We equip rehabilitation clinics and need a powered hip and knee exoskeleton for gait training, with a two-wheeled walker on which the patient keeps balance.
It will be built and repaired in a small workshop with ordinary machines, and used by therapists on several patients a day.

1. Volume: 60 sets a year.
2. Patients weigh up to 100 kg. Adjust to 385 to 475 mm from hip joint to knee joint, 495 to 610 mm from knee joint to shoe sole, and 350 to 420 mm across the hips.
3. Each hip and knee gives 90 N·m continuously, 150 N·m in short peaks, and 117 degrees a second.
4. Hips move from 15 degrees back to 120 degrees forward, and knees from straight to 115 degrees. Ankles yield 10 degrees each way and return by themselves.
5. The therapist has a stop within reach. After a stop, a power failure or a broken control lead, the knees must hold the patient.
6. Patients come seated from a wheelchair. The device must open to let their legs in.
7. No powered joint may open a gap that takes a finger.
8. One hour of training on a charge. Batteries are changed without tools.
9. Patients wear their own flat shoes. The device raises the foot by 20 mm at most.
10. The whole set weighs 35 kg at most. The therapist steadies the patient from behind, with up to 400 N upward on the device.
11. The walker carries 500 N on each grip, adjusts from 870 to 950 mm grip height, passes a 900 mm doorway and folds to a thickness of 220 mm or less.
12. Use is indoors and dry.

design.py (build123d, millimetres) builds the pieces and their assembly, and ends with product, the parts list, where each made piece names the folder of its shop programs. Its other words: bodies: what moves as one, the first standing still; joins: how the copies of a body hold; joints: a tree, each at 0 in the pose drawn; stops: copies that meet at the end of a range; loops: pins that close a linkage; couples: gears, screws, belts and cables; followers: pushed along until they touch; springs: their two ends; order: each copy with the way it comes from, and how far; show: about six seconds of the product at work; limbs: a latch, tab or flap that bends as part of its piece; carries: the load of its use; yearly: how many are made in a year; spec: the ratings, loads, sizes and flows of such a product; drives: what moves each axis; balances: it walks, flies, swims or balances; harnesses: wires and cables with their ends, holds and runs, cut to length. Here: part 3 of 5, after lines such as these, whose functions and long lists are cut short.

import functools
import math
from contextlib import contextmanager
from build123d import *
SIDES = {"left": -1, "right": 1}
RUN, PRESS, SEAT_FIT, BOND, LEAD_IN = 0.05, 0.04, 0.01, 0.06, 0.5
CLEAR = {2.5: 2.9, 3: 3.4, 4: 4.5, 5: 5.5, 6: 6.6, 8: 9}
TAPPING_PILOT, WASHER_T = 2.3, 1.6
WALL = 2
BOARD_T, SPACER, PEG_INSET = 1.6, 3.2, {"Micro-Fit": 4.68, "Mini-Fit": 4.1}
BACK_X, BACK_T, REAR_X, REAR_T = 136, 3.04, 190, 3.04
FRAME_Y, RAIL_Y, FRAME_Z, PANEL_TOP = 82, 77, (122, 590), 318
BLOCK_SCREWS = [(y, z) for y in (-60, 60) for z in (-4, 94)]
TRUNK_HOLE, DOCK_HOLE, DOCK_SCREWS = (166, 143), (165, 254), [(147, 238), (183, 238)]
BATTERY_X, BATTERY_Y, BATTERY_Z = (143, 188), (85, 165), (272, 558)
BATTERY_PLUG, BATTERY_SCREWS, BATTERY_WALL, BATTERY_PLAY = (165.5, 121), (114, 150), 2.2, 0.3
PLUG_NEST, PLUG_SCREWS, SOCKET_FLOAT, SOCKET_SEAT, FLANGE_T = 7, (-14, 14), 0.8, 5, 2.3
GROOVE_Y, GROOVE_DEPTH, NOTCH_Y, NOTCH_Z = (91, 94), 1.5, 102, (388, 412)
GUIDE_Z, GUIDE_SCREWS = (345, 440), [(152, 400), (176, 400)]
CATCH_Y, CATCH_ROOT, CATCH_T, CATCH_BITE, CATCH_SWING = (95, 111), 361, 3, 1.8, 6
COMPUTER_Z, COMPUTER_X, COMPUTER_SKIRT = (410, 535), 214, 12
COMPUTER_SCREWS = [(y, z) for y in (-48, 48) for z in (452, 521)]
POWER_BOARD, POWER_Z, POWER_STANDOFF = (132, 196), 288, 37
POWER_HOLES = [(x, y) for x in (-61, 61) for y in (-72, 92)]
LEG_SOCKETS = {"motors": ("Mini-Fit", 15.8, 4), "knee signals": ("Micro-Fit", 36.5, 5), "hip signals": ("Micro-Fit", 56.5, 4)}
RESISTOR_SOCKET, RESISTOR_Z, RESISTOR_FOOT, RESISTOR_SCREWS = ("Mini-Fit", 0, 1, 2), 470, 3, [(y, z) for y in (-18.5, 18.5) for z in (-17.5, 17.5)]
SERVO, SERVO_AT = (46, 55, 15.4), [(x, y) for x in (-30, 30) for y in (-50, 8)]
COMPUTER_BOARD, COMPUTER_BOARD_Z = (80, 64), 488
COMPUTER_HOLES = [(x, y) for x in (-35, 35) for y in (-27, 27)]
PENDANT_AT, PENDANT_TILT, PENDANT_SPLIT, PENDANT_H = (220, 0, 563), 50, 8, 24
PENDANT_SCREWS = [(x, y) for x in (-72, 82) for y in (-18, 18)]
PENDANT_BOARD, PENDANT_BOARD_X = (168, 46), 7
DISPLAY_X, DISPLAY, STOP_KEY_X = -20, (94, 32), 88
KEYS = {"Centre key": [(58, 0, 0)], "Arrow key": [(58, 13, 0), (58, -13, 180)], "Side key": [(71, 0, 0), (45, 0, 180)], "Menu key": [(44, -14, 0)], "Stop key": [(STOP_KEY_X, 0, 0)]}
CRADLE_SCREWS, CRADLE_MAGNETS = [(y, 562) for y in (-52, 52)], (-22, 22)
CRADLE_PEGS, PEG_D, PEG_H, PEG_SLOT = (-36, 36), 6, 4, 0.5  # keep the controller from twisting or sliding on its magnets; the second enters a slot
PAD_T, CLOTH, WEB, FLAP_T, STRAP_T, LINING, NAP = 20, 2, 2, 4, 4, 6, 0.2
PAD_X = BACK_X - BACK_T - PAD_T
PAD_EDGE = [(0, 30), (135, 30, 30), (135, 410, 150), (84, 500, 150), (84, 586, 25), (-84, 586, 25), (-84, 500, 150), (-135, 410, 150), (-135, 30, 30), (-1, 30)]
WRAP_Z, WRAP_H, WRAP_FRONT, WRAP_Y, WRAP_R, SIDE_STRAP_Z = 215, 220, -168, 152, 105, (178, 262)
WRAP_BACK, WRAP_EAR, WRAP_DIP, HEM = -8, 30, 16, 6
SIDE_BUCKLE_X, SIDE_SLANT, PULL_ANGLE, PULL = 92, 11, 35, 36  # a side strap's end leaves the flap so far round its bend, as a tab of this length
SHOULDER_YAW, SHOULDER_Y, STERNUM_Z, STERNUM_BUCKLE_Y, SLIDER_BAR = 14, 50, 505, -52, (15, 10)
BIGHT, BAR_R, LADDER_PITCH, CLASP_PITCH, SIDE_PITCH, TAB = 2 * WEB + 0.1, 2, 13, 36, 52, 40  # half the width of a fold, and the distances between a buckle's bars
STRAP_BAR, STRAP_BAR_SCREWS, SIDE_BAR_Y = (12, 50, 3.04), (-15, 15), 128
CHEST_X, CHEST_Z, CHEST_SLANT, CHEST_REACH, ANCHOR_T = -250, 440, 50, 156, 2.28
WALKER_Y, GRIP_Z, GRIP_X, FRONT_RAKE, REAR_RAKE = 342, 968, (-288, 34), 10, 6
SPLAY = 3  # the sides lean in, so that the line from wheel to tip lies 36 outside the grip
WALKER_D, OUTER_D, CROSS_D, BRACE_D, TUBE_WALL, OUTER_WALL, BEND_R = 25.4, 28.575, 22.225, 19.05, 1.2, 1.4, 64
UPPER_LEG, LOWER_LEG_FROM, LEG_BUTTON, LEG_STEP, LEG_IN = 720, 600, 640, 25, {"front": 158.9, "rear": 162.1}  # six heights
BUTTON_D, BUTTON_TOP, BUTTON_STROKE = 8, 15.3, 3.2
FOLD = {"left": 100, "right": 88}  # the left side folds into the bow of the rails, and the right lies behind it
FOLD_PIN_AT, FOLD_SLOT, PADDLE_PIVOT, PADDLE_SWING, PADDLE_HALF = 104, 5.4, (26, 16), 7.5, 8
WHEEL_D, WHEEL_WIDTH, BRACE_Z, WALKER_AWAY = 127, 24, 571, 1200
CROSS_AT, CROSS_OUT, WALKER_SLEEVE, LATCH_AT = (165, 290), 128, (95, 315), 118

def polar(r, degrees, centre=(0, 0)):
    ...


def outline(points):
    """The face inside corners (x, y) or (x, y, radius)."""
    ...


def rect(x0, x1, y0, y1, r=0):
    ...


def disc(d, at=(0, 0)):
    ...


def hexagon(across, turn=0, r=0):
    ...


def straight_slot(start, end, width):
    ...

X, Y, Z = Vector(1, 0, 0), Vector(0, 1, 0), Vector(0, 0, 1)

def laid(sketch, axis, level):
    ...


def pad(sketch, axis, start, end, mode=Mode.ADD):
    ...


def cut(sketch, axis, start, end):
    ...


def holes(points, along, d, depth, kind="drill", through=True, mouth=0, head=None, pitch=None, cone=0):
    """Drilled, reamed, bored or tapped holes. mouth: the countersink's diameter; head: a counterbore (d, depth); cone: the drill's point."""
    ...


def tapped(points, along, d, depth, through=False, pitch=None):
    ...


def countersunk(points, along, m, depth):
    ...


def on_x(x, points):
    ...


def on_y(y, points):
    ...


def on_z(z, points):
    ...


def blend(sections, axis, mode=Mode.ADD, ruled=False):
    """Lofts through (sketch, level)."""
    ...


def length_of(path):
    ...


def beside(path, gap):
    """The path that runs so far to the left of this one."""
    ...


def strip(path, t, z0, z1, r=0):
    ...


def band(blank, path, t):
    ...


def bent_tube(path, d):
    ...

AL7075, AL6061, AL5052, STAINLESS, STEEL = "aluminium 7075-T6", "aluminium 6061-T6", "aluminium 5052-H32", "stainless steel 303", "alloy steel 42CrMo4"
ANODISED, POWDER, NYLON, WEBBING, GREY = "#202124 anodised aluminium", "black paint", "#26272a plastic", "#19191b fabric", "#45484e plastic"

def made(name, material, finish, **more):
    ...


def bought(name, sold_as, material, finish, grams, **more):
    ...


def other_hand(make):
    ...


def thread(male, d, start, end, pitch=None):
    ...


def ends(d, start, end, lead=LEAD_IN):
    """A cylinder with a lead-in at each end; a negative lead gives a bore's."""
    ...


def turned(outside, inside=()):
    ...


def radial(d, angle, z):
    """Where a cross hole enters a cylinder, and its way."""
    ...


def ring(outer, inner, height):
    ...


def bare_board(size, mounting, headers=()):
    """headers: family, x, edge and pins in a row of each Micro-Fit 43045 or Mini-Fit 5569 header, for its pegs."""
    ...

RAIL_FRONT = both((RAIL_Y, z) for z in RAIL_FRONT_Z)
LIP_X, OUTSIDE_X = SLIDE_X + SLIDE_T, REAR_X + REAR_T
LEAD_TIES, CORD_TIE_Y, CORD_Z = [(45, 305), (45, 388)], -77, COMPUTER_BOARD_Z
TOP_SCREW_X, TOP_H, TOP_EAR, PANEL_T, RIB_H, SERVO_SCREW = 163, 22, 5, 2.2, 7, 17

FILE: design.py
@made("Computer cover", "PA12", "#2e3035 plastic")
def make_computer_cover():
    def shield(gap, skirt=0):
        low, high = COMPUTER_Z[0] - skirt, COMPUTER_Z[1]
        return outline([(gap - 56, low + gap, 24 - gap), (56 - gap, low + gap, 24 - gap), (62 - gap, high - gap, 12 - gap), (gap - 62, high - gap, 12 - gap)])

    with BuildPart() as part:
        blend([(shield(0, COMPUTER_SKIRT), OUTSIDE_X), (shield(1.5), COMPUTER_X - 6), (shield(4), COMPUTER_X - 1.5), (shield(8), COMPUTER_X)], "x", ruled=True)
        blend([(shield(WALL, COMPUTER_SKIRT - 0.6), OUTSIDE_X), (shield(3.5), COMPUTER_X - 6.5), (shield(7), COMPUTER_X - WALL)], "x", Mode.SUBTRACT, ruled=True)
        blend([(rect(gap - 40, 40 - gap, 420 + gap, 526 - gap, 13 - gap), COMPUTER_X + rise) for gap, rise in ((0, 0), (6, 2))], "x", ruled=True)
        cut(rect(-32, 32, 428, 518, 6), "x", COMPUTER_X - WALL, COMPUTER_X)
        pad(disc(50, (0, 488)), "x", COMPUTER_X + 2, COMPUTER_X + 3.2)
        pad(rect(-30, 30, 432, 442, 4), "x", COMPUTER_X + 2, COMPUTER_X + 3.2)
        cut(rect(40.5, 49.5, 460, 482, 1.5) - rect(41.3, 48.7, 460.8, 481.2, 0.7), "x", COMPUTER_X - 0.7, COMPUTER_X)  # the seam of the service flap, which stays shut
        cut(disc(5, (40, 466)) & rect(30, 40.6, 460, 472), "x", COMPUTER_X - 0.7, COMPUTER_X + 2)
        for at in COMPUTER_SCREWS:
            pad(disc(10, at), "x", OUTSIDE_X, COMPUTER_X - 1.5)
        holes(on_x(COMPUTER_X, COMPUTER_SCREWS), -X, CLEAR[3], COMPUTER_X - OUTSIDE_X, head=(6.4, 4))
        cut(rect(OUTSIDE_X - 5, OUTSIDE_X + 15, CORD_Z - 4, CORD_Z + 4, 3.9), "y", -70, -50)
    return part.part


def shoulder(s):
    """The upright plane in which a shoulder strap lies."""
    return Pos(124, s * SHOULDER_Y, 0) * Rot(0, 0, -s * SHOULDER_YAW)


SWITCH_AT, STRAP_SCREW = (170, 0), 27
STRAP_SCREWS = [tuple((shoulder(s) * Pos(STRAP_SCREW, y)).position)[:2] for s in (-1, 1) for y in STRAP_BAR_SCREWS]


@made("Top cap", "PA12", NYLON)
def make_top_cap():
    def plan(gap):
        return rect(BACK_X - BACK_T + gap, OUTSIDE_X - gap, gap - FRAME_Y, FRAME_Y - gap, 3 + gap)

    base = FRAME_Z[1]
    with BuildPart() as part:
        blend([(plan(0), base), (plan(1.5), base + 13), (plan(4.5), base + 19.5), (plan(10), base + TOP_H)], "z", ruled=True)
        cut(rect(BACK_X + 5, REAR_X - 6, -68, 68, 6), "z", base, base + TOP_H - 2.5)
        holes([(TOP_SCREW_X, y, base + TOP_H) for y in (-RAIL_Y, RAIL_Y)], -Z, CLEAR[4], TOP_H)
        for s in (-1, 1):
            cut(rect(TOP_SCREW_X - 5, TOP_SCREW_X + 5, s * (RAIL_Y - 5), s * 95, 4.9), "z", base + TOP_EAR, base + TOP_H)
        for at in STRAP_SCREWS:
            pad(disc(10, at), "z", base + TOP_H - 12, base + TOP_H - 1)
        holes(on_z(base + TOP_H, STRAP_SCREWS), -Z, 4, 12)
        holes([(*SWITCH_AT, base + TOP_H)], -Z, 16.2, 3)
        cut(rect(164, 182, -58, -16, 2), "z", base + TOP_H - 0.5, base + TOP_H)  # the field for the rating label
    return part.part


@bought("Main switch", "latching push switch 16 mm, 60 V 2 A", "steel", "blackened steel", 14, threads=[thread(True, 16, (0, 0, 0), (0, 0, -12), 1)])
def make_main_switch():
    with BuildPart() as part:
        turned([(13, -22), (13, -12), (16, -12), (16, 0), (20, 0), (19, 2.5), (13, 2.5), (13, 6)])
    return part.part


@bought("Switch nut", "panel nut M16x1", "brass", "steel", 3, threads=[thread(False, 16, (0, 0, 0), (0, 0, 3), 1)])
def make_switch_nut():
    with BuildPart() as part:
        pad(hexagon(19) - disc(16), "z", 0, 3)
    return part.part


@bought("Trunk grommet", "split strain-relief grommet 24 x 10", "rubber", "black rubber", 5)
def make_trunk_grommet():
    with BuildPart() as part:
        turned([(24.5, -10), (24.5, 0), (29, 0), (27, 3)], [(TRUNK_D, -10), (TRUNK_D, 3)])
    return part.part


TRUNK_D, LEG_CABLE_D = 15, 13


@bought("Lead grommet", "sleeve grommet 14 x 10", "rubber", "black rubber", 1)
def make_lead_grommet():
    with BuildPart() as part:
        turned([(14.3, -10), (14.3, 0), (17, 0), (16, 1.5)], [(10, -10), (10, 1.5)])
    return part.part


# Batteries
def battery_plan(gap):
    (x0, x1), (y0, y1) = BATTERY_X, BATTERY_Y
    edge = [(x0, y0, 4), (x1, y0, 4), (x1, y1, 5), (x0 + 10, y1, 5), (x0, y1 - 10, 5)]
    return outline(beside([edge[-1], *edge, edge[0]], gap)[1:-1])


def plug_window(gap):
    return outline([(-4 - gap, -8 - gap), (4 + gap, -8 - gap), (4 + gap, 8 + gap, 3), (-4 - gap, 8 + gap, 3)])


def plug_flange(gap):
    return rect(-6 - gap, 6 + gap, -18 - gap, 18 + gap, 2)


def plug_shroud(gap):
    return rect(-6 - gap, 6 + gap, -10 - gap, 10 + gap, 1)


PLUG_HOLES = [(BATTERY_PLUG[0], BATTERY_PLUG[1] + y) for y in PLUG_SCREWS]


def battery_inside(gap):
    """A rib inside each broad wall backs its groove and the notch."""
    ribs = [rect(x - 3.6 - gap, x + 3.6 + gap, BATTERY_Y[0], end + 1.5 + gap) for x, end in zip(BATTERY_X, (GROOVE_Y[1] + 1.5, NOTCH_Y))]
    return battery_plan(BATTERY_WALL + gap) - ribs


BATTERY_FLOOR = BATTERY_Z[0] + 10


@made("Battery case right", "PA12", "#34373d plastic")
def make_battery_case_right():
    (low, high), (near, far) = BATTERY_Z, GROOVE_Y
    groove = outline([(near - 1.5, low), (far + 1.5, low), (far, low + 8), (far, high), (near, high), (near, low + 8)])
    with BuildPart() as part:
        pad(battery_plan(0), "z", low + 2, high)
        fillet(part.faces().sort_by(Axis.Z)[-1].edges(), 2)
        blend([(battery_plan(1.2), low), (battery_plan(0), low + 2)], "z", ruled=True)
        cut(battery_inside(0), "z", low, high - 2.5)
        for x in BATTERY_X:
            cut(groove, "x", x - GROOVE_DEPTH, x + GROOVE_DEPTH)
        cut(rect(far, NOTCH_Y, *NOTCH_Z), "x", BATTERY_X[1] - BATTERY_WALL, BATTERY_X[1])
        holes([(BATTERY_X[1], y, low + 5) for y in BATTERY_SCREWS], -X, 3.2, 3)
    return part.part


@made("Battery case left", "PA12", "#34373d plastic")
def make_battery_case_left():
    return other_hand(make_battery_case_right)


@made("Battery lid", "PA12", "#34373d plastic")
def make_battery_lid():
    with BuildPart() as part:
        pad(battery_inside(0.2) + rect(BATTERY_X[1] - 6, BATTERY_X[1] - BATTERY_WALL, BATTERY_SCREWS[0] - 5, BATTERY_SCREWS[1] + 5), "z", -5, 5)
        cut(Pos(BATTERY_PLUG) * plug_shroud(0.2), "z", -5, 5)
        holes(on_z(5, PLUG_HOLES), -Z, TAPPING_PILOT, 10)
        holes([(BATTERY_X[1] - BATTERY_WALL, y, 0) for y in BATTERY_SCREWS], -X, TAPPING_PILOT, 10)
    return part.part


PACK, PACK_LEADS = "lithium-ion battery pack 13S2P 18650, 48 V 5 Ah, 30 A peak, with protection board, fuse and thermistor", -28


@bought("Pack plug", "keyed, shrouded blind-mate plug with flange and leads, 2 poles, 60 V 30 A", "plastic", "#d9b21c plastic", 8)
def make_pack_plug():
    with BuildPart() as part:
        pad(plug_shroud(0), "z", -10, 0)
        pad(plug_flange(0), "z", 0, FLANGE_T)
        pad(plug_window(0), "z", 0, 12)
        blend([(plug_window(1.3), -10), (plug_window(0.05), -8.5), (plug_window(0.05), PLUG_NEST - 10)], "z", Mode.SUBTRACT, ruled=True)
        holes([(0, y, 0) for y in PLUG_SCREWS], Z, 3.2, FLANGE_T)
    return part.part


@bought("Cell pack", PACK, "steel", "#2f6fb0 plastic", 1230)
def make_cell_pack():
    height = BATTERY_Z[1] - 2.5 - BATTERY_FLOOR
    with BuildPart() as part:
        pad(rect(-12, 12, -33, 33), "z", 0, height)
        pad(rect(-18.5, 18.5, -33, 33), "z", 0, 14)
        with BuildSketch(Plane.XZ):
            with Locations((0, 143)), GridLocations(18.8, 19.2, 2, 13):
                Circle(9.2)
        extrude(amount=32.5, both=True)
        cut(rect(-19, 19, PACK_LEADS, 19), "z", 0, 14)
    return part.part


@made("Battery dock right", "PA12", NYLON)
def make_battery_dock_right():
    low, flare = BATTERY_Z[0], BATTERY_Z[0] + 10
    with BuildPart() as part:
        pad(battery_plan(-3), "z", low - 42, low + 16)
        cut(outline([(FRAME_Y + 4, low - 43), (FRAME_Y + 4, low - 29), (138, low - 29), (170, low - 2), (170, low - 43)]), "x", 130, 200)
        blend([(battery_plan(-BATTERY_PLAY), low), (battery_plan(-BATTERY_PLAY), flare), (battery_plan(-2.1), low + 16)], "z", Mode.SUBTRACT, ruled=True)
        cut(rect(BATTERY_X[0] + 4, BATTERY_X[1] - 4, low - 26.7, low - 8, 3), "y", FRAME_Y, 136)
        for at in PLUG_HOLES:
            pad(disc(7, at), "z", low - 13, low - 7)
        cut(Pos(BATTERY_PLUG) * plug_window(SOCKET_FLOAT), "z", low - 9, low)
        cut(Pos(BATTERY_PLUG) * plug_flange(SOCKET_FLOAT), "z", low - SOCKET_SEAT, low)
        holes(on_z(low - SOCKET_SEAT, PLUG_HOLES), -Z, TAPPING_PILOT, 9)
        for y in BATTERY_SCREWS:
            cut(rect(y - 4, y + 4, low, low + 17), "x", BATTERY_X[1], 200)
        cut(rect(FRAME_Y, SIDE_BAR_Y + 7, low - 43, low + 17), "x", BACK_X, BACK_X + 5.5)
        cut(rect(FRAME_Y, SIDE_BAR_Y + 7, flare, low + 17), "x", BACK_X, BATTERY_X[0])  # the wall that is thinned for the strap bar ends below the flare
        holes(on_y(FRAME_Y, DOCK_SCREWS), Y, CLEAR[4], 4)
    return part.part


@made("Battery dock left", "PA12", NYLON)
def make_battery_dock_left():
    return other_hand(make_battery_dock_right)


@bought("Dock socket", "keyed blind-mate battery socket on floating bushes, 0.8 each way, 2 poles, 60 V 30 A", "plastic", "#d9b21c plastic", 8)
def make_dock_socket():
    """Its flange lies on a shoulder of the dock, and its nose enters the pack's plug."""
    with BuildPart() as part:
        pad(plug_window(0), "z", -22, PLUG_NEST)
        pad(plug_flange(0), "z", -SOCKET_SEAT, FLANGE_T - SOCKET_SEAT)
        holes([(0, y, -SOCKET_SEAT) for y in PLUG_SCREWS], Z, 3.2, FLANGE_T)
    return part.part


CATCH_X = BATTERY_X[1] + BATTERY_PLAY


@made("Battery guide right", "PA12", NYLON)
def make_battery_guide_right():
    """Its lips run in the pack's grooves. The pack pushes the catch aside as it goes down; a finger pulls it back with 8 N."""
    (low, high), (near, far), web = GUIDE_Z, GROOVE_Y, BATTERY_Y[0] - BATTERY_PLAY
    lip = outline([(near + BATTERY_PLAY, low), (far - BATTERY_PLAY, low), (far - BATTERY_PLAY, high - 14), ((near + far) / 2, high - 9, 0.5), (near + BATTERY_PLAY, high - 14)])
    tooth = NOTCH_Z[0] + BATTERY_PLAY
    with BuildPart() as part:
        pad(outline([(FRAME_Y, low), (web, low), (web, high - 8), (FRAME_Y + 1, high), (FRAME_Y, high)]), "x", BATTERY_X[0] - 3, BATTERY_X[1] + 3)
        for x, s in zip(BATTERY_X, (-1, 1)):
            cheek = [(0, low), (CATCH_T, low), (CATCH_T, high - 8), (CATCH_T + 1, high), (2.7, high), (0, high - 8)]
            pad(outline([(x + s * (BATTERY_PLAY + out), z) for out, z in cheek]), "y", FRAME_Y, far)
            pad(lip, "x", x + s * (BATTERY_PLAY - GROOVE_DEPTH), x + s * BATTERY_PLAY)
        pad(rect(CATCH_X, CATCH_X + CATCH_T, low, CATCH_ROOT), "y", far, CATCH_Y[1])
        tongue = [(0, CATCH_ROOT), (CATCH_T, CATCH_ROOT), (CATCH_T, tooth + 10, 6), (CATCH_T + 8, tooth + 22, 1), (8, tooth + 24, 1), (0, tooth + 12, 6)]
        pad(outline([(CATCH_X + out, *rest) for out, *rest in tongue]), "y", *CATCH_Y)
        pad(outline([(CATCH_X, tooth), (CATCH_X, tooth + 9), (BATTERY_X[1] - CATCH_BITE, tooth + 2), (BATTERY_X[1] - CATCH_BITE, tooth)]), "y", CATCH_Y[0], NOTCH_Y - 2 * BATTERY_PLAY)
        countersunk(on_y(web, GUIDE_SCREWS), -Y, 4, web - FRAME_Y)
    return part.part


@made("Battery guide left", "PA12", NYLON)
def make_battery_guide_left():
    return other_hand(make_battery_guide_right)

# Electronics
@made("Power board", "FR4", "green plastic")
def make_power_board():
    return bare_board(POWER_BOARD, POWER_HOLES, [RESISTOR_SOCKET, *((family, s * x, -1, row) for family, x, row in LEG_SOCKETS.values() for s in (-1, 1))])


@made("Computer board", "FR4", "green plastic")
def make_computer_board():
    return bare_board(COMPUTER_BOARD, COMPUTER_HOLES)


PENDANT_HOLES = [(x - PENDANT_BOARD_X, y) for x, y in PENDANT_SCREWS]


@made("Controller board", "FR4", "green plastic")
def make_controller_board():
    return bare_board(PENDANT_BOARD, PENDANT_HOLES)


def block(length, width, height):
    with BuildPart() as part:
        pad(rect(-length / 2, length / 2, -width / 2, width / 2, 0.5), "z", 0, height)
    return part.part


SWITCHES = {"Key": ("tactile switch 6 x 6 x 5", 3.5, 5, 0.3),  # sold as, height of body and plunger, travel
            "Stop": ("latching push switch 6 x 6 x 10, normally closed", 6, 10, 2)}


def switch_of(key_name):
    return "Stop" if key_name == "Stop key" else "Key"


def key_switch(kind):
    _, body, _, travel = SWITCHES[kind]
    with BuildPart() as part:
        pad(rect(-3, 3, -3, 3, 0.5), "z", 0, body)
        cut(disc(3.5), "z", body / 2 - travel, body)
    return part.part


@bought("Servo drive", "board-mount CANopen servo drive 55 x 46 with thermal pad and RS-485 encoder input, 48 V, 10 A, 20 A peak", "aluminium", "aluminium", 55,
        threads=[thread(False, 3, (0, SERVO_SCREW, SERVO[2]), (0, SERVO_SCREW, SERVO[2] - 6))])
def make_servo_drive():
    with BuildPart() as part:
        pad(rect(-SERVO[0] / 2, SERVO[0] / 2, -SERVO[1] / 2, SERVO[1] / 2, 0.5), "z", 0, SERVO[2])
        tapped([(0, SERVO_SCREW, SERVO[2])], -Z, 3, 6)
    return part.part


@bought("Braking resistor", "aluminium-housed wirewound resistor with leads, 3.3 ohm, 100 W, 1 kW for 2 s, with latching 80 C thermal cut-out", "aluminium", "#c9a43a anodised aluminium", 120)
def make_braking_resistor():
    with BuildPart() as part:
        pad(rect(-23.5, 23.5, -32.5, 32.5, 2), "x", 0, RESISTOR_FOOT)
        pad(outline([(0, -13), (24, -13, 6), (24, 13, 6), (0, 13)]), "z", -32.5, 32.5)
        holes(on_x(0, RESISTOR_SCREWS), X, CLEAR[3], RESISTOR_FOOT)
    return part.part


bought("Display", "monochrome LCD module 98 x 36, I2C, 3.3 V", "glass", "#b5cfa4 plastic", 32)(functools.partial(block, DISPLAY[0] + 4, DISPLAY[1] + 4, PENDANT_H - WALL - PENDANT_SPLIT - BOARD_T - 0.3))
for kind, (unit, body, top, _) in SWITCHES.items():
    bought(f"{kind} switch", unit, "plastic", "black plastic", 0.3)(functools.partial(key_switch, kind))
    bought(f"{kind} plunger", unit, "plastic", "black plastic", 0.1)(functools.partial(ring, 3.4, 0, top - body / 2))
bought("Board spacer", "nylon spacer 3.2 x 6 x 3.2", "PA6", "white plastic", 0.1)(functools.partial(ring, 6, 3.2, SPACER))


@bought("Standoff", "hexagon standoff M3 x 37, male and female", "brass", "brass", 6,
        threads=[thread(True, 3, (0, 0, 0), (0, 0, -3)), thread(False, 3, (0, 0, POWER_STANDOFF), (0, 0, POWER_STANDOFF - 7))])
def make_standoff():
    with BuildPart() as part:
        pad(hexagon(5.5), "z", 0, POWER_STANDOFF)
        pad(disc(3), "z", -3, 0)
        tapped([(0, 0, POWER_STANDOFF)], -Z, 3, 7)
    return part.part


# Hand controller: x along it, z out of its face
def pendant_plan(gap):
    edge = [(-102, -34, 24), (-10, -28, 400), (103, -33, 28), (103, 33, 28), (-10, 28, 400), (-102, 34, 24)]
    return outline(beside([edge[-1], *edge, edge[0]], gap)[1:-1])


KEY_SHAPES = {
    "Centre key": lambda gap: hexagon(11 + 2 * gap, 30, 1.5),
    "Arrow key": lambda gap: outline([(-5 - gap, -6.5 - 1.7 * gap, 1), (0, -4 - 1.2 * gap, 1), (5 + gap, -6.5 - 1.7 * gap, 1), (5 + gap, 1.5 + gap, 1), (0, 6 + 1.5 * gap, 1), (-5 - gap, 1.5 + gap, 1)]),
    "Side key": lambda gap: outline([(-4.5 - gap, -6.5 - gap, 1), (5 + gap, -6.5 - gap, 6), (5 + gap, 6.5 + gap, 6), (-4.5 - gap, 6.5 + gap, 1)]),
    "Menu key": lambda gap: disc(10 + 2 * gap),
    "Stop key": lambda gap: disc(11 + 2 * gap),
}
SWITCH_Z, CORD_AT = PENDANT_SPLIT + BOARD_T, (0, 14)


@made("Controller face", "PA12", "#3a393b plastic")
def make_controller_face():
    def oval(across, along):
        return Pos(STOP_KEY_X, 0) * Face(Wire(Edge.make_ellipse(across, along)))

    def window(gap):
        return Pos(DISPLAY_X, 0) * rect(-DISPLAY[0] / 2 - gap, DISPLAY[0] / 2 + gap, -DISPLAY[1] / 2 - gap, DISPLAY[1] / 2 + gap, 4 + gap)

    with BuildPart() as part:
        blend([(pendant_plan(0), PENDANT_SPLIT), (pendant_plan(0.4), PENDANT_H - 5), (pendant_plan(1.8), PENDANT_H - 1.5), (pendant_plan(5), PENDANT_H)], "z", ruled=True)
        pad(disc(11.5, CORD_AT), "x", -112, -98)
        pad(oval(10.5, 17), "z", PENDANT_H - 1, PENDANT_H + 2.5)
        blend([(oval(6.5, 7.5), PENDANT_H), (oval(9, 15), PENDANT_H + 2.5)], "z", Mode.SUBTRACT)
        cut(pendant_plan(3), "z", PENDANT_SPLIT, PENDANT_H - WALL)
        for at in PENDANT_SCREWS:
            pad(disc(6, at), "z", PENDANT_SPLIT + BOARD_T, PENDANT_H - 1)
        holes(on_z(PENDANT_SPLIT + BOARD_T, PENDANT_SCREWS), Z, TAPPING_PILOT, 10)
        blend([(window(0), PENDANT_H - WALL), (window(0), PENDANT_H - 1.1), (window(1.6), PENDANT_H)], "z", Mode.SUBTRACT, ruled=True)
        for name, spots in KEYS.items():
            for x, y, turn in spots:
                cut(Pos(x, y) * Rot(0, 0, turn) * KEY_SHAPES[name](0.3), "z", PENDANT_H - WALL, PENDANT_H)
        holes(on_x(-112, [CORD_AT]), X, 7, 16)
    return part.part


@bought("Cord boot", "ribbed strain-relief boot for a 7 mm hole", "rubber", "black rubber", 2)
def make_cord_boot():
    ribs = [p for k in range(5) for p in ((11 - 0.4 * k, 4.5 * k), (11 - 0.4 * k, 4.5 * k + 2.5), (7, 4.5 * k + 2.5), (7, 4.5 * k + 4.5))]
    with BuildPart() as part:
        turned([(7.5, -12), (7.5, 0), *ribs], [(CORD_D, -12), (CORD_D, ribs[-1][1])])
    return part.part


CORD_D = 3.4


@made("Controller back", "PA12", "#3a393b plastic")
def make_controller_back():
    first, second = (CRADLE_PEGS[0], 0), [(CRADLE_PEGS[1] + s * PEG_SLOT, 0) for s in (-1, 1)]
    hole, mouth, depth = PEG_D + 0.4, PEG_D + 1.6, PEG_H + 0.4
    with BuildPart() as part:
        blend([(pendant_plan(4), 0), (pendant_plan(1), 2.5), (pendant_plan(0), PENDANT_SPLIT)], "z", ruled=True)
        cut(pendant_plan(3.5), "z", WALL, PENDANT_SPLIT)
        for at in PENDANT_SCREWS:
            pad(disc(9, at), "z", 1, PENDANT_SPLIT - 2)
            pad(disc(6.5, at), "z", 1, PENDANT_SPLIT)
        for x in CRADLE_MAGNETS:
            pad(disc(16, (x, 0)), "z", 1, 4.5)
        pad(disc(PEG_D + 4, first), "z", 1, PEG_H + 2)
        pad(straight_slot(*second, PEG_D + 4), "z", 1, PEG_H + 2)
        holes(on_z(0, [first]), Z, hole, depth, through=False, mouth=mouth)
        blend([(straight_slot(*second, width), z) for width, z in ((mouth, 0), (hole, (mouth - hole) / 2), (hole, depth))], "z", Mode.SUBTRACT, ruled=True)
        holes(on_z(0, PENDANT_SCREWS), Z, 3.2, PENDANT_SPLIT, head=(6.2, 3.5))
        holes([(x, 0, 0) for x in CRADLE_MAGNETS], Z, 12.2, 3)
    return part.part


KEY_RELIEFS = {"Side key": outline([(-2, -3, 0.4), (2.8, 0, 0.4), (-2, 3, 0.4)]), "Centre key": disc(6) - disc(3.6), "Menu key": disc(3)}  # told apart by touch


def key(name):
    top = PENDANT_H + 2.5 - SWITCH_Z - SWITCHES[switch_of(name)][2]
    with BuildPart() as part:
        pad(KEY_SHAPES[name](0), "z", 0, top)
        fillet(part.faces().sort_by(Axis.Z)[-1].edges(), 0.9)
        if name in KEY_RELIEFS:
            pad(KEY_RELIEFS[name], "z", top, top + 0.5)
    return part.part


@made("Centre key", "resin", "#1f9d55 plastic")
def make_centre_key():
    return key("Centre key")


@made("Arrow key", "resin", "#a3a8a8 plastic")
def make_arrow_key():
    return key("Arrow key")


@made("Side key", "resin", "#e3a04a plastic")
def make_side_key():
    return key("Side key")


@made("Menu key", "resin", "#a3a8a8 plastic")
def make_menu_key():
    return key("Menu key")


@made("Stop key", "resin", "#f0dc1e plastic")
def make_stop_key():
    return key("Stop key")


PENDANT = Pos(PENDANT_AT) * Rot(0, PENDANT_TILT, 0) * Rot(0, 0, 90)


@made("Cradle", "PA12", NYLON)
def make_cradle():
    low, high = ((PENDANT * Pos(0, y, 0)).position for y in (-24, 24))
    with BuildPart() as part:
        pad(outline([(OUTSIDE_X, low.Z - 4), (low.X - 4, low.Z - 4, 2), (low.X, low.Z), (high.X, high.Z), (OUTSIDE_X, high.Z)]), "y", -42, 42)
        cut(outline([(OUTSIDE_X + 3, low.Z - 1, 2), (low.X - 9, low.Z - 1, 2), (OUTSIDE_X + 3, high.Z - 3, 2)]), "y", -42, 42)
        pad(rect(-58, 58, 552, 572, 5), "x", OUTSIDE_X, OUTSIDE_X + 3)
        for x in CRADLE_PEGS:
            peg = PENDANT * Pos(x, 0, 0)
            revolve(peg * laid(outline([(0, -1), (PEG_D / 2, -1), (PEG_D / 2, PEG_H - 1), (PEG_D / 2 - 1, PEG_H), (0, PEG_H)]), "y", 0), peg.z_axis)
        holes(on_x(OUTSIDE_X, CRADLE_SCREWS), X, CLEAR[3], 3)
        holes([(PENDANT * Pos(x, 0, 0)).position for x in CRADLE_MAGNETS], -Plane(PENDANT).z_dir, 12.2, 3)
    return part.part


# Soft goods: flat layers without quilting
@made("Back pad", "foam", "#19191b foam")
def make_back_pad():
    with BuildPart() as part:
        pad(outline(PAD_EDGE[1:-1]), "x", PAD_X, PAD_X + PAD_T)
        holes(on_x(PAD_X, RAIL_FRONT + [p for p in BLOCK_SCREWS if p[1] > 0]), X, 16, PAD_T)
    return part.part


@made("Pad facing", "fabric", WEBBING)
def make_pad_facing():
    with BuildPart() as part:
        pad(outline(beside(PAD_EDGE, -CLOTH)[1:-1]), "x", PAD_X - CLOTH, PAD_X)
    return part.part


PAD_BINDING = strip(beside(PAD_EDGE, -CLOTH / 2), CLOTH, 0, PAD_T)
FACE_X = PAD_X - CLOTH


@made("Pad binding", "fabric", WEBBING)
def make_pad_binding():
    with BuildPart() as part:
        band(*PAD_BINDING)
    return part.part


def cushion(sketch, t):
    with BuildPart() as part:
        pad(sketch, "x", -t, 0)
    return part.part


@made("Spine cushion", "fabric", "#232326 fabric")
def make_spine_cushion():
    return cushion(rect(-42, 42, 135, 560, 18), 8)


@made("Lumbar cushion", "fabric", "#232326 fabric")
def make_lumbar_cushion():
    return cushion(rect(-40, 40, -55, 55, 16), 10)


@made("Sacral cushion", "fabric", "#232326 fabric")
def make_sacral_cushion():
    return cushion(rect(-37, 37, 52, 125, 12), 8)


@bought("Pad zip", "concealed coil zip No. 3, 150 long, with pull tab", "nylon", "#38393c plastic", 2)
def make_pad_zip():
    with BuildPart() as part:
        pad(rect(-75, 75, -1.6, 1.6), "x", -2, 0)
        pad(rect(-39, -31, -1.6, 1.6), "x", -9, -2)
        pad(rect(-38, -32, -24, 1.6, 2.5), "x", -9.7, -8.2)
    return part.part


def seat_edge(gap):
    return rect(gap - 130, 130 - gap, gap - 45, 48 - gap, 44 - gap)


@made("Seat flap", "fabric", WEBBING)
def make_seat_flap():
    return cushion(seat_edge(HEM), 4)


@made("Seat binding", "fabric", "#2b2b2e fabric")
def make_seat_binding():
    return cushion(seat_edge(0) - seat_edge(HEM), 5)


@made("Seat loop", "fabric", WEBBING)
def make_seat_loop():
    return cushion(outline([(-70, -20), (-70, -160, 60), (70, -160, 60), (70, -20), (48, -20), (48, -138, 40), (-48, -138, 40), (-48, -20)]), WEB)


# Harness. A buckle has its first bar on its origin and its second on +x; webbing is drawn in the same x, with y away from the wearer.
def bight(x, way):
    """Corners of webbing that comes along the buckle's underside, turns over the bar at x, and lies down on itself."""
    fold, top = x + way * (BAR_R + WEB / 2), WEB + NAP - BIGHT
    return [(fold, -BIGHT, 1.5 * WEB), (fold, BIGHT, 1.5 * WEB), (x - way * 5, BIGHT, 1.5 * WEB), (x - way * 12, top, 1.5 * WEB)]


def sewn_loop(x, way, overlap):
    return [*bight(x, way), (x - way * overlap, WEB + NAP - BIGHT)]


def carried(place, path):
    return [(*tuple((place * Pos(x, y)).position)[:2], *r) for x, y, *r in path]


def meeting(place, y, level):
    """Where a buckle's line y crosses the line y = level of the frame that it lies in."""
    a, b = ((place * Pos(x, y)).position for x in (0, 1))
    return a.X + (level - a.Y) * (b.X - a.X) / (b.Y - a.Y), level


BUCKLE_HALF = BIGHT + WEB / 2


def buckle(width, pitch, lip=False, clasp=False):
    """lip: it pinches the strap's tail against the loaded part. clasp: it parts in the middle when its two sides are pressed."""
    half, inside, high = width / 2 + 4, width / 2 + 0.7, BUCKLE_HALF
    with BuildPart() as part:
        pad(rect(-6, pitch + (22 if lip else 6), -high, high, 4), "z", -half, half)
        cut(rect(-7, pitch + 30, -high, high), "z", -inside, inside)
        for x, way in ((0, 1), (pitch, -1)):
            pad(rect(x - way * 5, x + way * BAR_R, -3, 3, BAR_R), "z", -inside, inside)
        if lip:
            pad(rect(pitch + 15, pitch + 24, 2 * WEB + NAP - high, 3, 1), "z", -inside, inside)
        if clasp:
            pad(rect(7, pitch - 7, -high, high, 1.5), "z", -inside, inside)
            for s in (-1, 1):
                cut(rect(pitch * 0.3, pitch * 0.55, s * (inside - 4), s * (inside - 1), 1.4), "y", -high, high)
            cut(rect(pitch - 12, pitch - 11.4, high - 0.6, high), "z", -half, half)
    return part.part


bought("Buckle", "ladder-lock buckle for 25 mm webbing", "acetal (POM)", "#38393c plastic", 5)(functools.partial(buckle, 25, LADDER_PITCH, lip=True))
bought("Sternum buckle", "side-release buckle with adjuster for 25 mm webbing", "acetal (POM)", "#38393c plastic", 10)(functools.partial(buckle, 25, CLASP_PITCH, lip=True, clasp=True))
SIDE_RELEASE, SIDE_MOUTH, SIDE_CATCH = "side-release buckle for 50 mm webbing, 1.2 kN", SIDE_PITCH - 12, 30


@bought("Side buckle", SIDE_RELEASE, "acetal (POM)", "#38393c plastic", 15)
def make_side_buckle():
    whole = buckle(50, SIDE_PITCH)
    with BuildPart() as part:
        add(whole)
        pad(rect(7, SIDE_MOUTH, -26, 26), "y", -BUCKLE_HALF, BUCKLE_HALF)
        cut(rect(SIDE_MOUTH, 2 * SIDE_PITCH, -30, 30), "y", -BUCKLE_HALF, BUCKLE_HALF)
        cut(rect(10, SIDE_MOUTH, -25, 25), "y", -3.3, 3.3)
        for s in (-1, 1):
            cut(outline([(13, s * 30), (13, s * 20, 5), (SIDE_CATCH, s * 20, 4), (SIDE_CATCH, s * 30)]), "y", -BUCKLE_HALF, BUCKLE_HALF)
    return part.part


@bought("Side buckle plug", SIDE_RELEASE, "acetal (POM)", "#38393c plastic", 11)
def make_side_buckle_plug():
    whole = buckle(50, SIDE_PITCH)
    prong = [(SIDE_MOUTH, 21.5), (14, 21.5, 0.8), (20, 28.5, 6), (SIDE_CATCH, 28.5), (SIDE_CATCH, 24.7), (SIDE_MOUTH, 24.7)]
    with BuildPart() as part:
        add(whole)
        cut(rect(-10, SIDE_MOUTH, -30, 30), "y", -BUCKLE_HALF, BUCKLE_HALF)
        pad(rect(SIDE_MOUTH, SIDE_PITCH - 7, -26, 26), "y", -BUCKLE_HALF, BUCKLE_HALF)
        pad(rect(18, SIDE_MOUTH, -5, 5), "y", -3, 3)
        for s in (-1, 1):
            pad(outline([(x, s * z, *r) for x, z, *r in prong]), "y", -3, 3)
    return part.part


# One flap lies across the belly. Each side strap is sewn to it, turns round its buckle's bar, is drawn forward by its ring, and closes by hook and loop.
# The girth is taken in by 80 or let out by 120, and the buckles open without losing it. Fully let out, a strap's end holds 175 N on 50 x 98 at the hips' peak torque.
FLAP_SIDE = [(WRAP_BACK, WRAP_Y), (WRAP_FRONT, WRAP_Y, WRAP_R)]
FLAP_PATH = [*FLAP_SIDE, *((x, -y, *r) for x, y, *r in FLAP_SIDE[::-1])]


def flap_blank(gap):
    end, top, flat = length_of(FLAP_PATH) / 2, WRAP_H / 2, WRAP_Y - WRAP_R
    side = [(flat - 8, -top, 30), (end, -top, 24), (end, top + WRAP_EAR, 12), (end - 22, top + WRAP_EAR, 12), (end - 42, top, 14)]
    edge = [(0, -top - WRAP_DIP, 40), *side, *((-x, z, r) for x, z, r in side[::-1])]
    return Pos(end, 0) * outline(beside([edge[-1], *edge, edge[0]], gap)[1:-1])


TORSO_FLAP = flap_blank(HEM), FLAP_PATH, FLAP_T
FLAP_BINDING = flap_blank(0) - flap_blank(HEM) - Pos(length_of(FLAP_PATH), 0) * rect(-2 * HEM, 1, -0.25, 0.25), FLAP_PATH, FLAP_T  # its ends butt at one side
OVER_FLAP = (FLAP_T + WEB) / 2
PAD_SIDE = PAD_EDGE[1][0] + CLOTH + WEB / 2
SIDE_BUCKLE = Pos(SIDE_BUCKLE_X, PAD_SIDE + BIGHT) * Rot(0, 0, -SIDE_SLANT) * Rot(0, 180, 0)
SIDE_TAB_PATH = [(BACK_X + WEB / 2, SIDE_BAR_Y - 10), (BACK_X + WEB / 2, PAD_SIDE, 1.5 * WEB), *carried(Pos(SIDE_BUCKLE.position), sewn_loop(0, -1, TAB))]
SIDE_TAB = rect(0, length_of(SIDE_TAB_PATH), -25, 25) - [disc(CLEAR[3], (10, z)) for z in STRAP_BAR_SCREWS], SIDE_TAB_PATH, WEB


def on_flap(gap, reach=0):
    """A frame on the tangent that leaves the flap's bend, so far outside its middle."""
    return Pos(WRAP_FRONT + WRAP_R, WRAP_Y - WRAP_R) * Rot(0, 0, PULL_ANGLE) * Pos(-reach, WRAP_R + gap) * Rot(0, 180, 0)


def side_layer(lift):
    """The two bends of a side strap between buckle and flap."""
    level = WRAP_Y + OVER_FLAP + lift
    return [(*meeting(SIDE_BUCKLE, lift - BIGHT, level), 30 + lift), (*meeting(on_flap(OVER_FLAP + lift), 0, level), WRAP_R + OVER_FLAP + lift)]


STRAP_RING = on_flap(OVER_FLAP + WEB + NAP + BIGHT, PULL)
SIDE_STRAP = strip([*carried(on_flap(OVER_FLAP), [(5, 0)]), *side_layer(0)[::-1], *carried(SIDE_BUCKLE, bight(SIDE_PITCH, -1)), *side_layer(WEB + NAP),
                    *carried(STRAP_RING, sewn_loop(0, 1, PULL))], WEB, -25, 25)
STRAP_Z = FRAME_Z[1] + TOP_H + STRAP_T / 2
SHOULDER_PATH = [(STRAP_SCREW + 12, STRAP_Z), (0, STRAP_Z, 40), (-120, 662, 90), (CHEST_X, 590, 95), (CHEST_X, 420)]
SHOULDER_STRAP = rect(0, length_of(SHOULDER_PATH), -28, 28, 14) - [disc(CLEAR[3], (12, z)) for z in STRAP_BAR_SCREWS], SHOULDER_PATH, STRAP_T
CREST, BREAST = (Vector(*p[:2]) for p in SHOULDER_PATH[2:4])
SLOPE = (CREST - BREAST).normalized()
SHOULDER_RAIL = strip(beside([tuple(CREST - SLOPE * 89)[:2], *SHOULDER_PATH[3:4], (CHEST_X, 465)], -(STRAP_T + 3) / 2), 3, -4, 4)
BUCKLE_TAB = strip([(-TAB, -BIGHT), *sewn_loop(0, 1, TAB)], WEB, -12.5, 12.5)
# A lifter is sewn to the shoulder strap's root and locks in a buckle ahead of the crest, so that it draws the frame to the shoulder.
LIFTER_BUCKLE = Plane(CREST - SLOPE * 48, x_dir=SLOPE, z_dir=Z).location * Pos(0, (STRAP_T + WEB) / 2 + BIGHT)
LIFTER_RUN = beside([tuple(CREST + (Vector(0, STRAP_Z) - CREST) * 0.9)[:2], (CREST.X, CREST.Y, 14), tuple(BREAST)[:2]], -(STRAP_T + WEB) / 2)
LIFTER_STRAP = strip([*LIFTER_RUN[:2], *carried(LIFTER_BUCKLE, bight(LADDER_PITCH, -1)), *beside(LIFTER_RUN, -WEB - NAP)[1::-1]], WEB, -12.5, 12.5)
SHOULDER_PAD = strip(beside([(-30, STRAP_Z + 12), *SHOULDER_PATH[2:]], (STRAP_T + LINING) / 2), LINING, -27, 27, 13)


def chest_plane(s):
    """The slanting plane in which a chest strap runs under the arm: x along the slant, y toward the back."""
    slant = Vector(0, s * math.cos(math.radians(CHEST_SLANT)), -math.sin(math.radians(CHEST_SLANT)))
    return shoulder(s) * Plane((CHEST_X - (STRAP_T + WEB) / 2, 0, CHEST_Z), x_dir=slant, z_dir=slant.cross(X)).location


CHEST_DEPTH = (BACK_X + ANCHOR_T - (chest_plane(1) * Pos(CHEST_REACH, 0)).position.X) / math.cos(math.radians(SHOULDER_YAW))
ANCHOR_Y = round((chest_plane(1) * Pos(CHEST_REACH, CHEST_DEPTH)).position.Y, 1)
CHEST_LOOP = [(0, 1.8, 3), (10, 1.8, 3), (10, -12, 6), (WEB, -28, 10), (WEB, -55)]  # through the anchor's slot, and sewn back on itself
CHEST_BUCKLE, CHEST_RUN = Pos(14, -BIGHT) * Rot(180, 0, 0), [(0, 0), (70, 0, 30), (CHEST_REACH, 140, 120)]
CHEST_TAIL = beside([*CHEST_RUN[:2], ((70 + CHEST_REACH) / 2, 70)], -WEB - NAP)[:0:-1]
CHEST_STRAP = strip([*CHEST_TAIL, *carried(CHEST_BUCKLE, bight(LADDER_PITCH, -1))[::-1], *CHEST_RUN[1:], *((CHEST_REACH + u, CHEST_DEPTH + v, *r) for u, v, *r in CHEST_LOOP)], WEB, -12.5, 12.5)


@made("Strap anchor", AL7075, "aluminium")
def make_strap_anchor():
    """Ties a chest strap to the back plate: the strap's sewn loop is captive in its slot."""
    slot = Pos(ANCHOR_Y, 0) * Rot(0, 0, -CHEST_SLANT)
    eye = [(*tuple((slot * Pos(8.5, across)).position)[:2], 4) for across in (-19, 19)]
    with BuildPart() as part:
        pad(outline([(SIDE_BAR_Y - 6, 21, 4), (SIDE_BAR_Y - 6, -21, 4), *eye, (ANCHOR_Y + 8, 21, 8)]), "x", -ANCHOR_T / 2, ANCHOR_T / 2)
        cut(slot * rect(-2.5, 2.5, -14, 14, 1.5), "x", -ANCHOR_T, ANCHOR_T)
        holes([(ANCHOR_T / 2, SIDE_BAR_Y, z) for z in STRAP_BAR_SCREWS], -X, CLEAR[3], ANCHOR_T)
    return part.part


@made("Strap bar", AL6061, ANODISED)
def make_strap_bar():
    """Clamps a strap's end to the frame."""
    wide, long, t = STRAP_BAR
    with BuildPart() as part:
        pad(rect(-wide / 2, wide / 2, -long / 2, long / 2, 3), "z", 0, t)
        countersunk([(0, y, t) for y in STRAP_BAR_SCREWS], -Z, 3, t)
    return part.part


@made("Torso flap", "fabric", "#222226 fabric")
def make_torso_flap():
    with BuildPart() as part:
        band(*TORSO_FLAP)
    return part.part


@made("Flap binding", "fabric", WEBBING)
def make_flap_binding():
    with BuildPart() as part:
        band(*FLAP_BINDING)
    return part.part


@made("Side tab", "fabric", WEBBING)
def make_side_tab():
    with BuildPart() as part:
        band(*SIDE_TAB)
    return part.part


@made("Buckle tab", "fabric", WEBBING)
def make_buckle_tab():
    with BuildPart() as part:
        band(*BUCKLE_TAB)
    return part.part


@made("Lifter strap", "fabric", WEBBING)
def make_lifter_strap():
    with BuildPart() as part:
        band(*LIFTER_STRAP)
    return part.part


@made("Side strap", "fabric", WEBBING)
def make_side_strap():
    with BuildPart() as part:
        band(*SIDE_STRAP)
    return part.part


@made("Shoulder strap", "fabric", WEBBING)
def make_shoulder_strap():
    with BuildPart() as part:
        band(*SHOULDER_STRAP)
    return part.part


@made("Shoulder pad", "fabric", "#232326 fabric")
def make_shoulder_pad():
    with BuildPart() as part:
        band(*SHOULDER_PAD)
    return part.part


@made("Shoulder rail", "fabric", "#b3202c fabric")
def make_shoulder_rail():
    """The corded rail on which the sternum strap is set."""
    with BuildPart() as part:
        band(*SHOULDER_RAIL)
    return part.part


@made("Chest strap", "fabric", WEBBING)
def make_chest_strap():
    with BuildPart() as part:
        band(*CHEST_STRAP)
    return part.part


RAIL_SLIDER = Pos(CHEST_X - STRAP_T / 2, 0, STERNUM_Z)
STERNUM_END = (shoulder(1) * RAIL_SLIDER * Pos(-SLIDER_BAR[1], -SLIDER_BAR[0])).position
STERNUM = Pos(STERNUM_END.X, 0, STERNUM_Z) * Rot(0, 0, 90)
STERNUM_STRAP = strip([*sewn_loop(STERNUM_END.Y, 1, TAB)[::-1], *sewn_loop(STERNUM_BUCKLE_Y + CLASP_PITCH, -1, 65)], WEB, -12.5, 12.5)
STERNUM_SEAM = (STERNUM_BUCKLE_Y - STERNUM_END.Y) / 2
STERNUM_TAB = strip([*sewn_loop(-STERNUM_END.Y, -1, STERNUM_END.Y + STERNUM_SEAM - 0.5)[::-1], *sewn_loop(STERNUM_BUCKLE_Y, 1, STERNUM_BUCKLE_Y - STERNUM_SEAM - 0.5)], WEB, -12.5, 12.5)


@bought("Rail slider", "sternum strap slider for an 8 mm corded rail and 25 mm webbing", "acetal (POM)", "#38393c plastic", 3)
def make_rail_slider():
    inward, out = SLIDER_BAR
    with BuildPart() as part:
        pad(outline([(0, 7, 1), (-6, 7, 3), (-out - 4, -inward - 4, 4), (0, -inward - 4, 4)]), "z", -16, 16)
        cut(rect(-20, 0, -30, -7), "z", -13.2, 13.2)
        pad(disc(2 * BAR_R, (-out, -inward)), "z", -16, 16)
        cut(rect(-3, 0, -3.8, 3.8), "z", -16, 16)
    return part.part


@made("Sternum tab", "fabric", WEBBING)
def make_sternum_tab():
    with BuildPart() as part:
        band(*STERNUM_TAB)
    return part.part


@made("Sternum strap", "fabric", WEBBING)
def make_sternum_strap():
    with BuildPart() as part:
        band(*STERNUM_STRAP)
    return part.part


@bought("Strap ring", "D-ring for 50 mm webbing", "acetal (POM)", "#4a4b50 plastic", 3)
def make_strap_ring():
    with BuildPart() as part:
        pad(outline([(-2, -30, 3), (26, -30, 24), (26, 30, 24), (-2, 30, 3)]) - outline([(-3, -26), (22, -26, 20), (22, 26, 20), (-3, 26)]), "y", -BAR_R, BAR_R)
        pad(disc(2 * BAR_R), "z", -26, 26)
    return part.part


# Walker
FRONT_LEG = Pos(GRIP_X[0], 0, GRIP_Z) * Rot(0, FRONT_RAKE, 0)
REAR_LEG = Pos(GRIP_X[1], 0, GRIP_Z) * Rot(0, -REAR_RAKE, 0)
HUB_HALF, HUB_COLLAR = WHEEL_WIDTH / 2 + 0.3, 4
WHEEL_Y, UPRIGHT = -OUTER_D / 2 - HUB_COLLAR - HUB_HALF, math.cos(math.radians(SPLAY))
AXLE_AT = round((GRIP_Z - WHEEL_D / 2 + (WHEEL_Y - 2) * math.sin(math.radians(SPLAY))) / UPRIGHT / math.cos(math.radians(FRONT_RAKE)), 1)
TIP_D, TIP_FLOOR, TIP_TILT = 36, 8, math.acos(UPRIGHT * math.cos(math.radians(REAR_RAKE)))
TIP_AT = GRIP_Z / math.cos(TIP_TILT) - TIP_D / 2 * math.tan(TIP_TILT)
LOWER_LEGS = {"front": round(AXLE_AT) + 18, "rear": TIP_AT - TIP_FLOOR}


def walker_side(s):
    return Pos(0, s * WALKER_Y, GRIP_Z) * Rot(s * SPLAY, 0, 0) * Pos(0, 0, -GRIP_Z)


def fold_axis(s):
    """A side's front leg, seen from the rails."""
    return FRONT_LEG.inverse() * walker_side(s) * FRONT_LEG


def down(leg, distance):
    point = (leg * Pos(0, 0, -distance)).position
    return point.X, point.Z


FRAME_PATH = [down(FRONT_LEG, UPPER_LEG), (GRIP_X[0], GRIP_Z, BEND_R), (GRIP_X[1], GRIP_Z, BEND_R), down(REAR_LEG, UPPER_LEG)]
BRACE_ENDS = down(FRONT_LEG, 440), down(REAR_LEG, 436)
BRACE_PATH = [BRACE_ENDS[0], (BRACE_ENDS[0][0] + 55, BRACE_Z, 50), (BRACE_ENDS[1][0] - 55, BRACE_Z, 50), BRACE_ENDS[1]]
STRUT, BUTTON_HOLE, SLEEVE_R = CROSS_AT[1] - CROSS_AT[0], BUTTON_D + 0.2, OUTER_D / 2 - OUTER_WALL


def cope(centre, along, d, play=RUN):
    """The fishmouth where a tube meets another of diameter d."""
    holes([Vector(centre) - along * 25], along, d + play, 50)


@made("Walker frame", AL6061, POWDER)
def make_walker_frame():
    with BuildPart() as part:
        bent_tube(FRAME_PATH, WALKER_D)
        holes(on_z(WALKER_D / 2, [down(leg, LEG_BUTTON) for leg in (FRONT_LEG, REAR_LEG)]), -Z, BUTTON_HOLE, WALKER_D)
        holes(on_z(WALKER_D / 2, [down(FRONT_LEG, FOLD_PIN_AT)]), -Z, 5, WALKER_D)
        way = Vector(*polar(1, -FRONT_RAKE))
        holes([Vector(*down(FRONT_LEG, LATCH_AT)) - way * WALKER_D / 2], way, BUTTON_HOLE, WALKER_D)
    return part.part


@made("Side brace", AL6061, POWDER)
def make_side_brace():
    with BuildPart() as part:
        bent_tube(BRACE_PATH, BRACE_D)
        for end, angle in zip(BRACE_ENDS, (90 - FRONT_RAKE, 90 + REAR_RAKE)):
            cope(end, Vector(*polar(1, angle)), WALKER_D)
    return part.part


def cross_path(at):
    half = round((fold_axis(1) * Pos(0, 0, -at)).position.Y, 1)
    return [(-8, half), (-CROSS_OUT, half, BEND_R), (-CROSS_OUT, -half, BEND_R), (-8, -half)]


def cross_rail(at, strut):
    with BuildPart() as part:
        bent_tube(cross_path(at), CROSS_D)
        for s in SIDES.values():
            sleeve = Plane(Pos(0, 0, at) * fold_axis(s) * Pos(0, 0, -at))
            cope(sleeve.origin, sleeve.z_dir, OUTER_D, 2 * RUN)
        holes([(-CROSS_OUT, 0, strut * CROSS_D / 2)], -Z * strut, 4, 4)  # vents the strut's welds
    return part.part


@made("Cross rail", AL6061, POWDER)
def make_cross_rail():
    return cross_rail(CROSS_AT[0], -1)


@made("Lower cross rail", AL6061, POWDER)
def make_lower_cross_rail():
    return cross_rail(CROSS_AT[1], 1)


def tube(d, wall, start, end):
    pad(disc(d) - disc(d - 2 * wall), "z", start, end)


@made("Rail strut", AL6061, POWDER)
def make_rail_strut():
    with BuildPart() as part:
        tube(BRACE_D, TUBE_WALL, 3, STRUT - 3)
        for z in (0, STRUT):
            cope((0, 0, z), Y, CROSS_D)
    return part.part


def fold_floor(side):
    """How far the floors of a sleeve's slots lie from its axis."""
    return round(SLEEVE_R * math.cos(math.radians(FOLD[side] / 2) + math.asin(2.55 / SLEEVE_R)), 2)


def walker_sleeve(side):
    """The side frame turns in it, on a pin in two slots. x points to the middle of that turn."""
    latched = SIDES[side] * FOLD[side] / 2
    with BuildPart() as part:
        tube(OUTER_D, OUTER_WALL, -WALKER_SLEEVE[1], -WALKER_SLEEVE[0])
        for s in (-1, 1):
            cut(rect(-20, 20, s * fold_floor(side), s * 20), "z", -FOLD_PIN_AT - FOLD_SLOT / 2, -FOLD_PIN_AT + FOLD_SLOT / 2)
        holes(*radial(OUTER_D, latched, -LATCH_AT), BUTTON_HOLE, 4)
        for at in CROSS_AT:  # vent the rails' welds
            holes(*radial(OUTER_D, 180 + latched, -at), 4, 4)
    return part.part


@made("Walker sleeve right", AL6061, POWDER)
def make_walker_sleeve_right():
    return walker_sleeve("right")


@made("Walker sleeve left", AL6061, POWDER)
def make_walker_sleeve_left():
    return walker_sleeve("left")


def lower_leg(end):
    tube(OUTER_D, OUTER_WALL, -LOWER_LEGS[end], -LOWER_LEG_FROM)
    holes([(0, OUTER_D / 2, -LEG_BUTTON - LEG_STEP * k) for k in range(6)], -Y, BUTTON_HOLE, OUTER_D)


@made("Front leg", AL6061, POWDER)
def make_front_leg():
    with BuildPart() as part:
        lower_leg("front")
        holes([(0, OUTER_D / 2, -AXLE_AT)], -Y, 8.2, OUTER_D)
    return part.part


@made("Rear leg", AL6061, POWDER)
def make_rear_leg():
    with BuildPart() as part:
        lower_leg("rear")
    return part.part


@made("Leg plug", "PA12", NYLON)
def make_leg_plug():
    """Bedded in epoxy, it caps the front leg and keeps the axle bolt from crushing it."""
    end, d = -LOWER_LEGS["front"], 2 * SLEEVE_R - 0.6
    with BuildPart() as part:
        turned([(OUTER_D - 3, end - 3), (OUTER_D, end - 1.5), (OUTER_D, end), (d, end), *ends(d, 0, 14 - AXLE_AT, 1)[2:]])
        holes([(0, OUTER_D / 2, -AXLE_AT)], -Y, 8.4, OUTER_D)
    return part.part


SNAP_BUTTON = "V spring clip with 8 mm snap button, for 1 inch tube"


@bought("Button spring", SNAP_BUTTON, "spring steel", "zinc steel", 4, flexible=True)
def make_button_spring():
    x = math.sqrt((WALKER_D / 2 - TUBE_WALL + 0.2) ** 2 - 5 ** 2)
    side = [(x, 7), (x, -7, 5), (1.5, -42, 1)]
    path = [*((-p[0], *p[1:]) for p in side), *side[::-1]]
    with BuildPart() as part:
        pad(outline(path + beside(path, 0.5)[::-1]), "y", -5, 5)
        cut(disc(BUTTON_D), "x", 0, x)
    return part.part


@bought("Snap button", SNAP_BUTTON, "steel", "zinc steel", 2)
def make_snap_button():
    with BuildPart() as part:
        pad(disc(BUTTON_D - RUN), "x", 9, BUTTON_TOP)
        chamfer(part.edges().filter_by(GeomType.CIRCLE).sort_by(Axis.X)[-1], 1.5)
    return part.part


LATCH_D = 38


def latch_half():
    ribs = [p for z in (-12, 10, 16) for p in ((LATCH_D, z), (LATCH_D - 2, z + 1), (LATCH_D, z + 2))]
    turned([(52, -26), (52, -22), (LATCH_D, -20), *ribs, (LATCH_D, 22)], [(OUTER_D + 0.1, -26), (OUTER_D + 0.1, 22)])
    cut(rect(-40, 0, -40, 40), "z", -30, 30)


@made("Latch collar", "PA12", NYLON)
def make_latch_collar():
    with BuildPart() as part:
        latch_half()
        pad(disc(6, (0, -16)) - disc(2.5, (0, -16)), "x", LATCH_D / 2 - 1, LATCH_D / 2 + 1.2)  # the head of its rivet
    return part.part


@made("Latch seat", "PA12", NYLON)
def make_latch_seat():
    with BuildPart() as part:
        latch_half()
        for s in (-1, 1):
            pad(outline([(13, 0), (32, 10, 6), (32, 22, 5), (13, 22)]), "y", s * (PADDLE_HALF + 0.3), s * 14)
        holes(on_y(14, [PADDLE_PIVOT]), -Y, 4.95, 28)
        holes([(LATCH_D / 2 + 1, 0, 0)], -X, BUTTON_D + 2, 10)
    return part.part


@made("Latch paddle", "PA12", NYLON)
def make_latch_paddle():
    """Pressed down, its nose pushes the snap button in, and the side frame can fold."""
    heel = LATCH_D / 2
    with BuildPart() as part:
        pad(outline([(heel + 2.6, -4), (31, -4, 3), (36, 9, 6), (47, 15, 8), (61, 36, 8), (78, 43, 2), (78, 50, 2), (53, 47, 10), (36, 27, 6), (heel, 25, 1), (heel, 21)]), "y", -PADDLE_HALF, PADDLE_HALF)
        pad(disc(4.6, (0, -0.9)), "x", BUTTON_TOP, heel + 4)
        holes(on_y(PADDLE_HALF, [PADDLE_PIVOT]), -Y, 5.2, 2 * PADDLE_HALF)
    return part.part


bought("Spring pin", "slotted spring pin ISO 8752 5 x 28", "spring steel", "blackened steel", 2.6)(functools.partial(ring, 5, 3, 28))
AXLE_SLEEVE = [*ends(12, -HUB_HALF, 0)[:2], (12, HUB_HALF), (16, HUB_HALF), *ends(16, 0, HUB_HALF + HUB_COLLAR)[2:]], [(8.2, -HUB_HALF), (8.2, HUB_HALF + HUB_COLLAR)]


@made("Axle sleeve", STAINLESS, "stainless steel")
def make_axle_sleeve():
    with BuildPart() as part:
        turned(*AXLE_SLEEVE)
    return part.part


@bought("Wheel", "five-inch walker wheel with tyre, 12 mm bore", "PP", "black plastic", 150)
def make_wheel():
    half = WHEEL_WIDTH / 2
    with BuildPart() as part:
        pad(disc(WHEEL_D) - disc(92), "z", -half, half)
        fillet(part.edges().filter_by(GeomType.CIRCLE).sort_by(SortBy.RADIUS)[-2:], 9)
        for k in range(5):
            pad(Rot(0, 0, 72 * k) * rect(0, 48, -5, 5), "z", -6, 6)
        pad(disc(28), "z", -half, half)
        cut(disc(12.2), "z", -half, half)
    return part.part

@bought("Walker tip", "rubber walker tip for 1 1/8 inch tube", "rubber", "black rubber", 28)
def make_walker_tip():
    with BuildPart() as part:
        turned([(TIP_D, 0), (TIP_D + 2, 4), (34, 18), (33, 42)])
        cut(disc(OUTER_D - 0.7), "z", TIP_FLOOR, 42)
    return part.part


@made("Grip half", "PA12", NYLON)
def make_grip_half():
    with BuildPart() as part:
        turned([(36, 0), (38, 2), (38, 5), (33, 9), (35, 60), (35, 90), (33, 141), (36, 145), (35, 150)], [(WALKER_D + 0.2, 0), (WALKER_D + 0.2, 150)])
        cut(rect(-30, 0, -30, 30), "z", 0, 150)
    return part.part


# Standard parts
HEADS = {"Cap screw": ("ISO4762", {3: 5.5, 4: 7, 5: 8.5, 6: 10, 8: 13}), "Button screw": ("ISO7380", {3: 5.7, 4: 7.6, 5: 9.5, 6: 10.5, 8: 14}),
         "Flat screw": ("ISO10642", {3: 6.72, 4: 8.96}), "Set screw": ("ISO4026", {4: 4, 6: 6})}


def make_screw(kind, m, length):
    d = HEADS[kind][1][m]
    head = {"Cap screw": [(m, 0), (d, 0), (d, 0.9 * m), (0.9 * d, m)], "Button screw": [(m, 0), (d, 0), (d, 0.08 * m), (0.91 * d, 0.22 * m), (0.78 * m, 0.55 * m)],
            "Flat screw": [(m, (m - d) / 2), (d, 0)], "Set screw": [(m, 0)]}[kind]
    with BuildPart() as part:
        turned([(0.77 * m, -length), (m, 0.12 * m - length), *head])
        cut(hexagon({"Cap screw": 0.8, "Set screw": 0.5}.get(kind, 0.62) * m), "z", head[-1][1] - 0.45 * m, head[-1][1])
    return part.part


def make_tapping_screw(length):
    with BuildPart() as part:
        turned([(0.6, -length), (2.9, 2.3 - length), (2.9, 0), (5.5, 0), (5.5, 1.4), (3.6, 2.4)])
        cut(rect(-1.4, 1.4, -0.3, 0.3) + rect(-0.3, 0.3, -1.4, 1.4), "z", 1.1, 2.4)
    return part.part


def make_dowel(d, length):
    with BuildPart() as part:
        turned(ends(d, 0, length, d / 10))
    return part.part


def make_nut(m, across, height, collar=0):
    with BuildPart() as part:
        pad(hexagon(across), "z", 0, height)
        if collar:
            pad(disc(0.9 * across), "z", height, collar)
        cut(disc(m), "z", 0, height + collar)
    return part.part


def make_insert():
    with BuildPart() as part:
        pad(disc(4) - disc(3), "z", -6, 0)
    return part.part
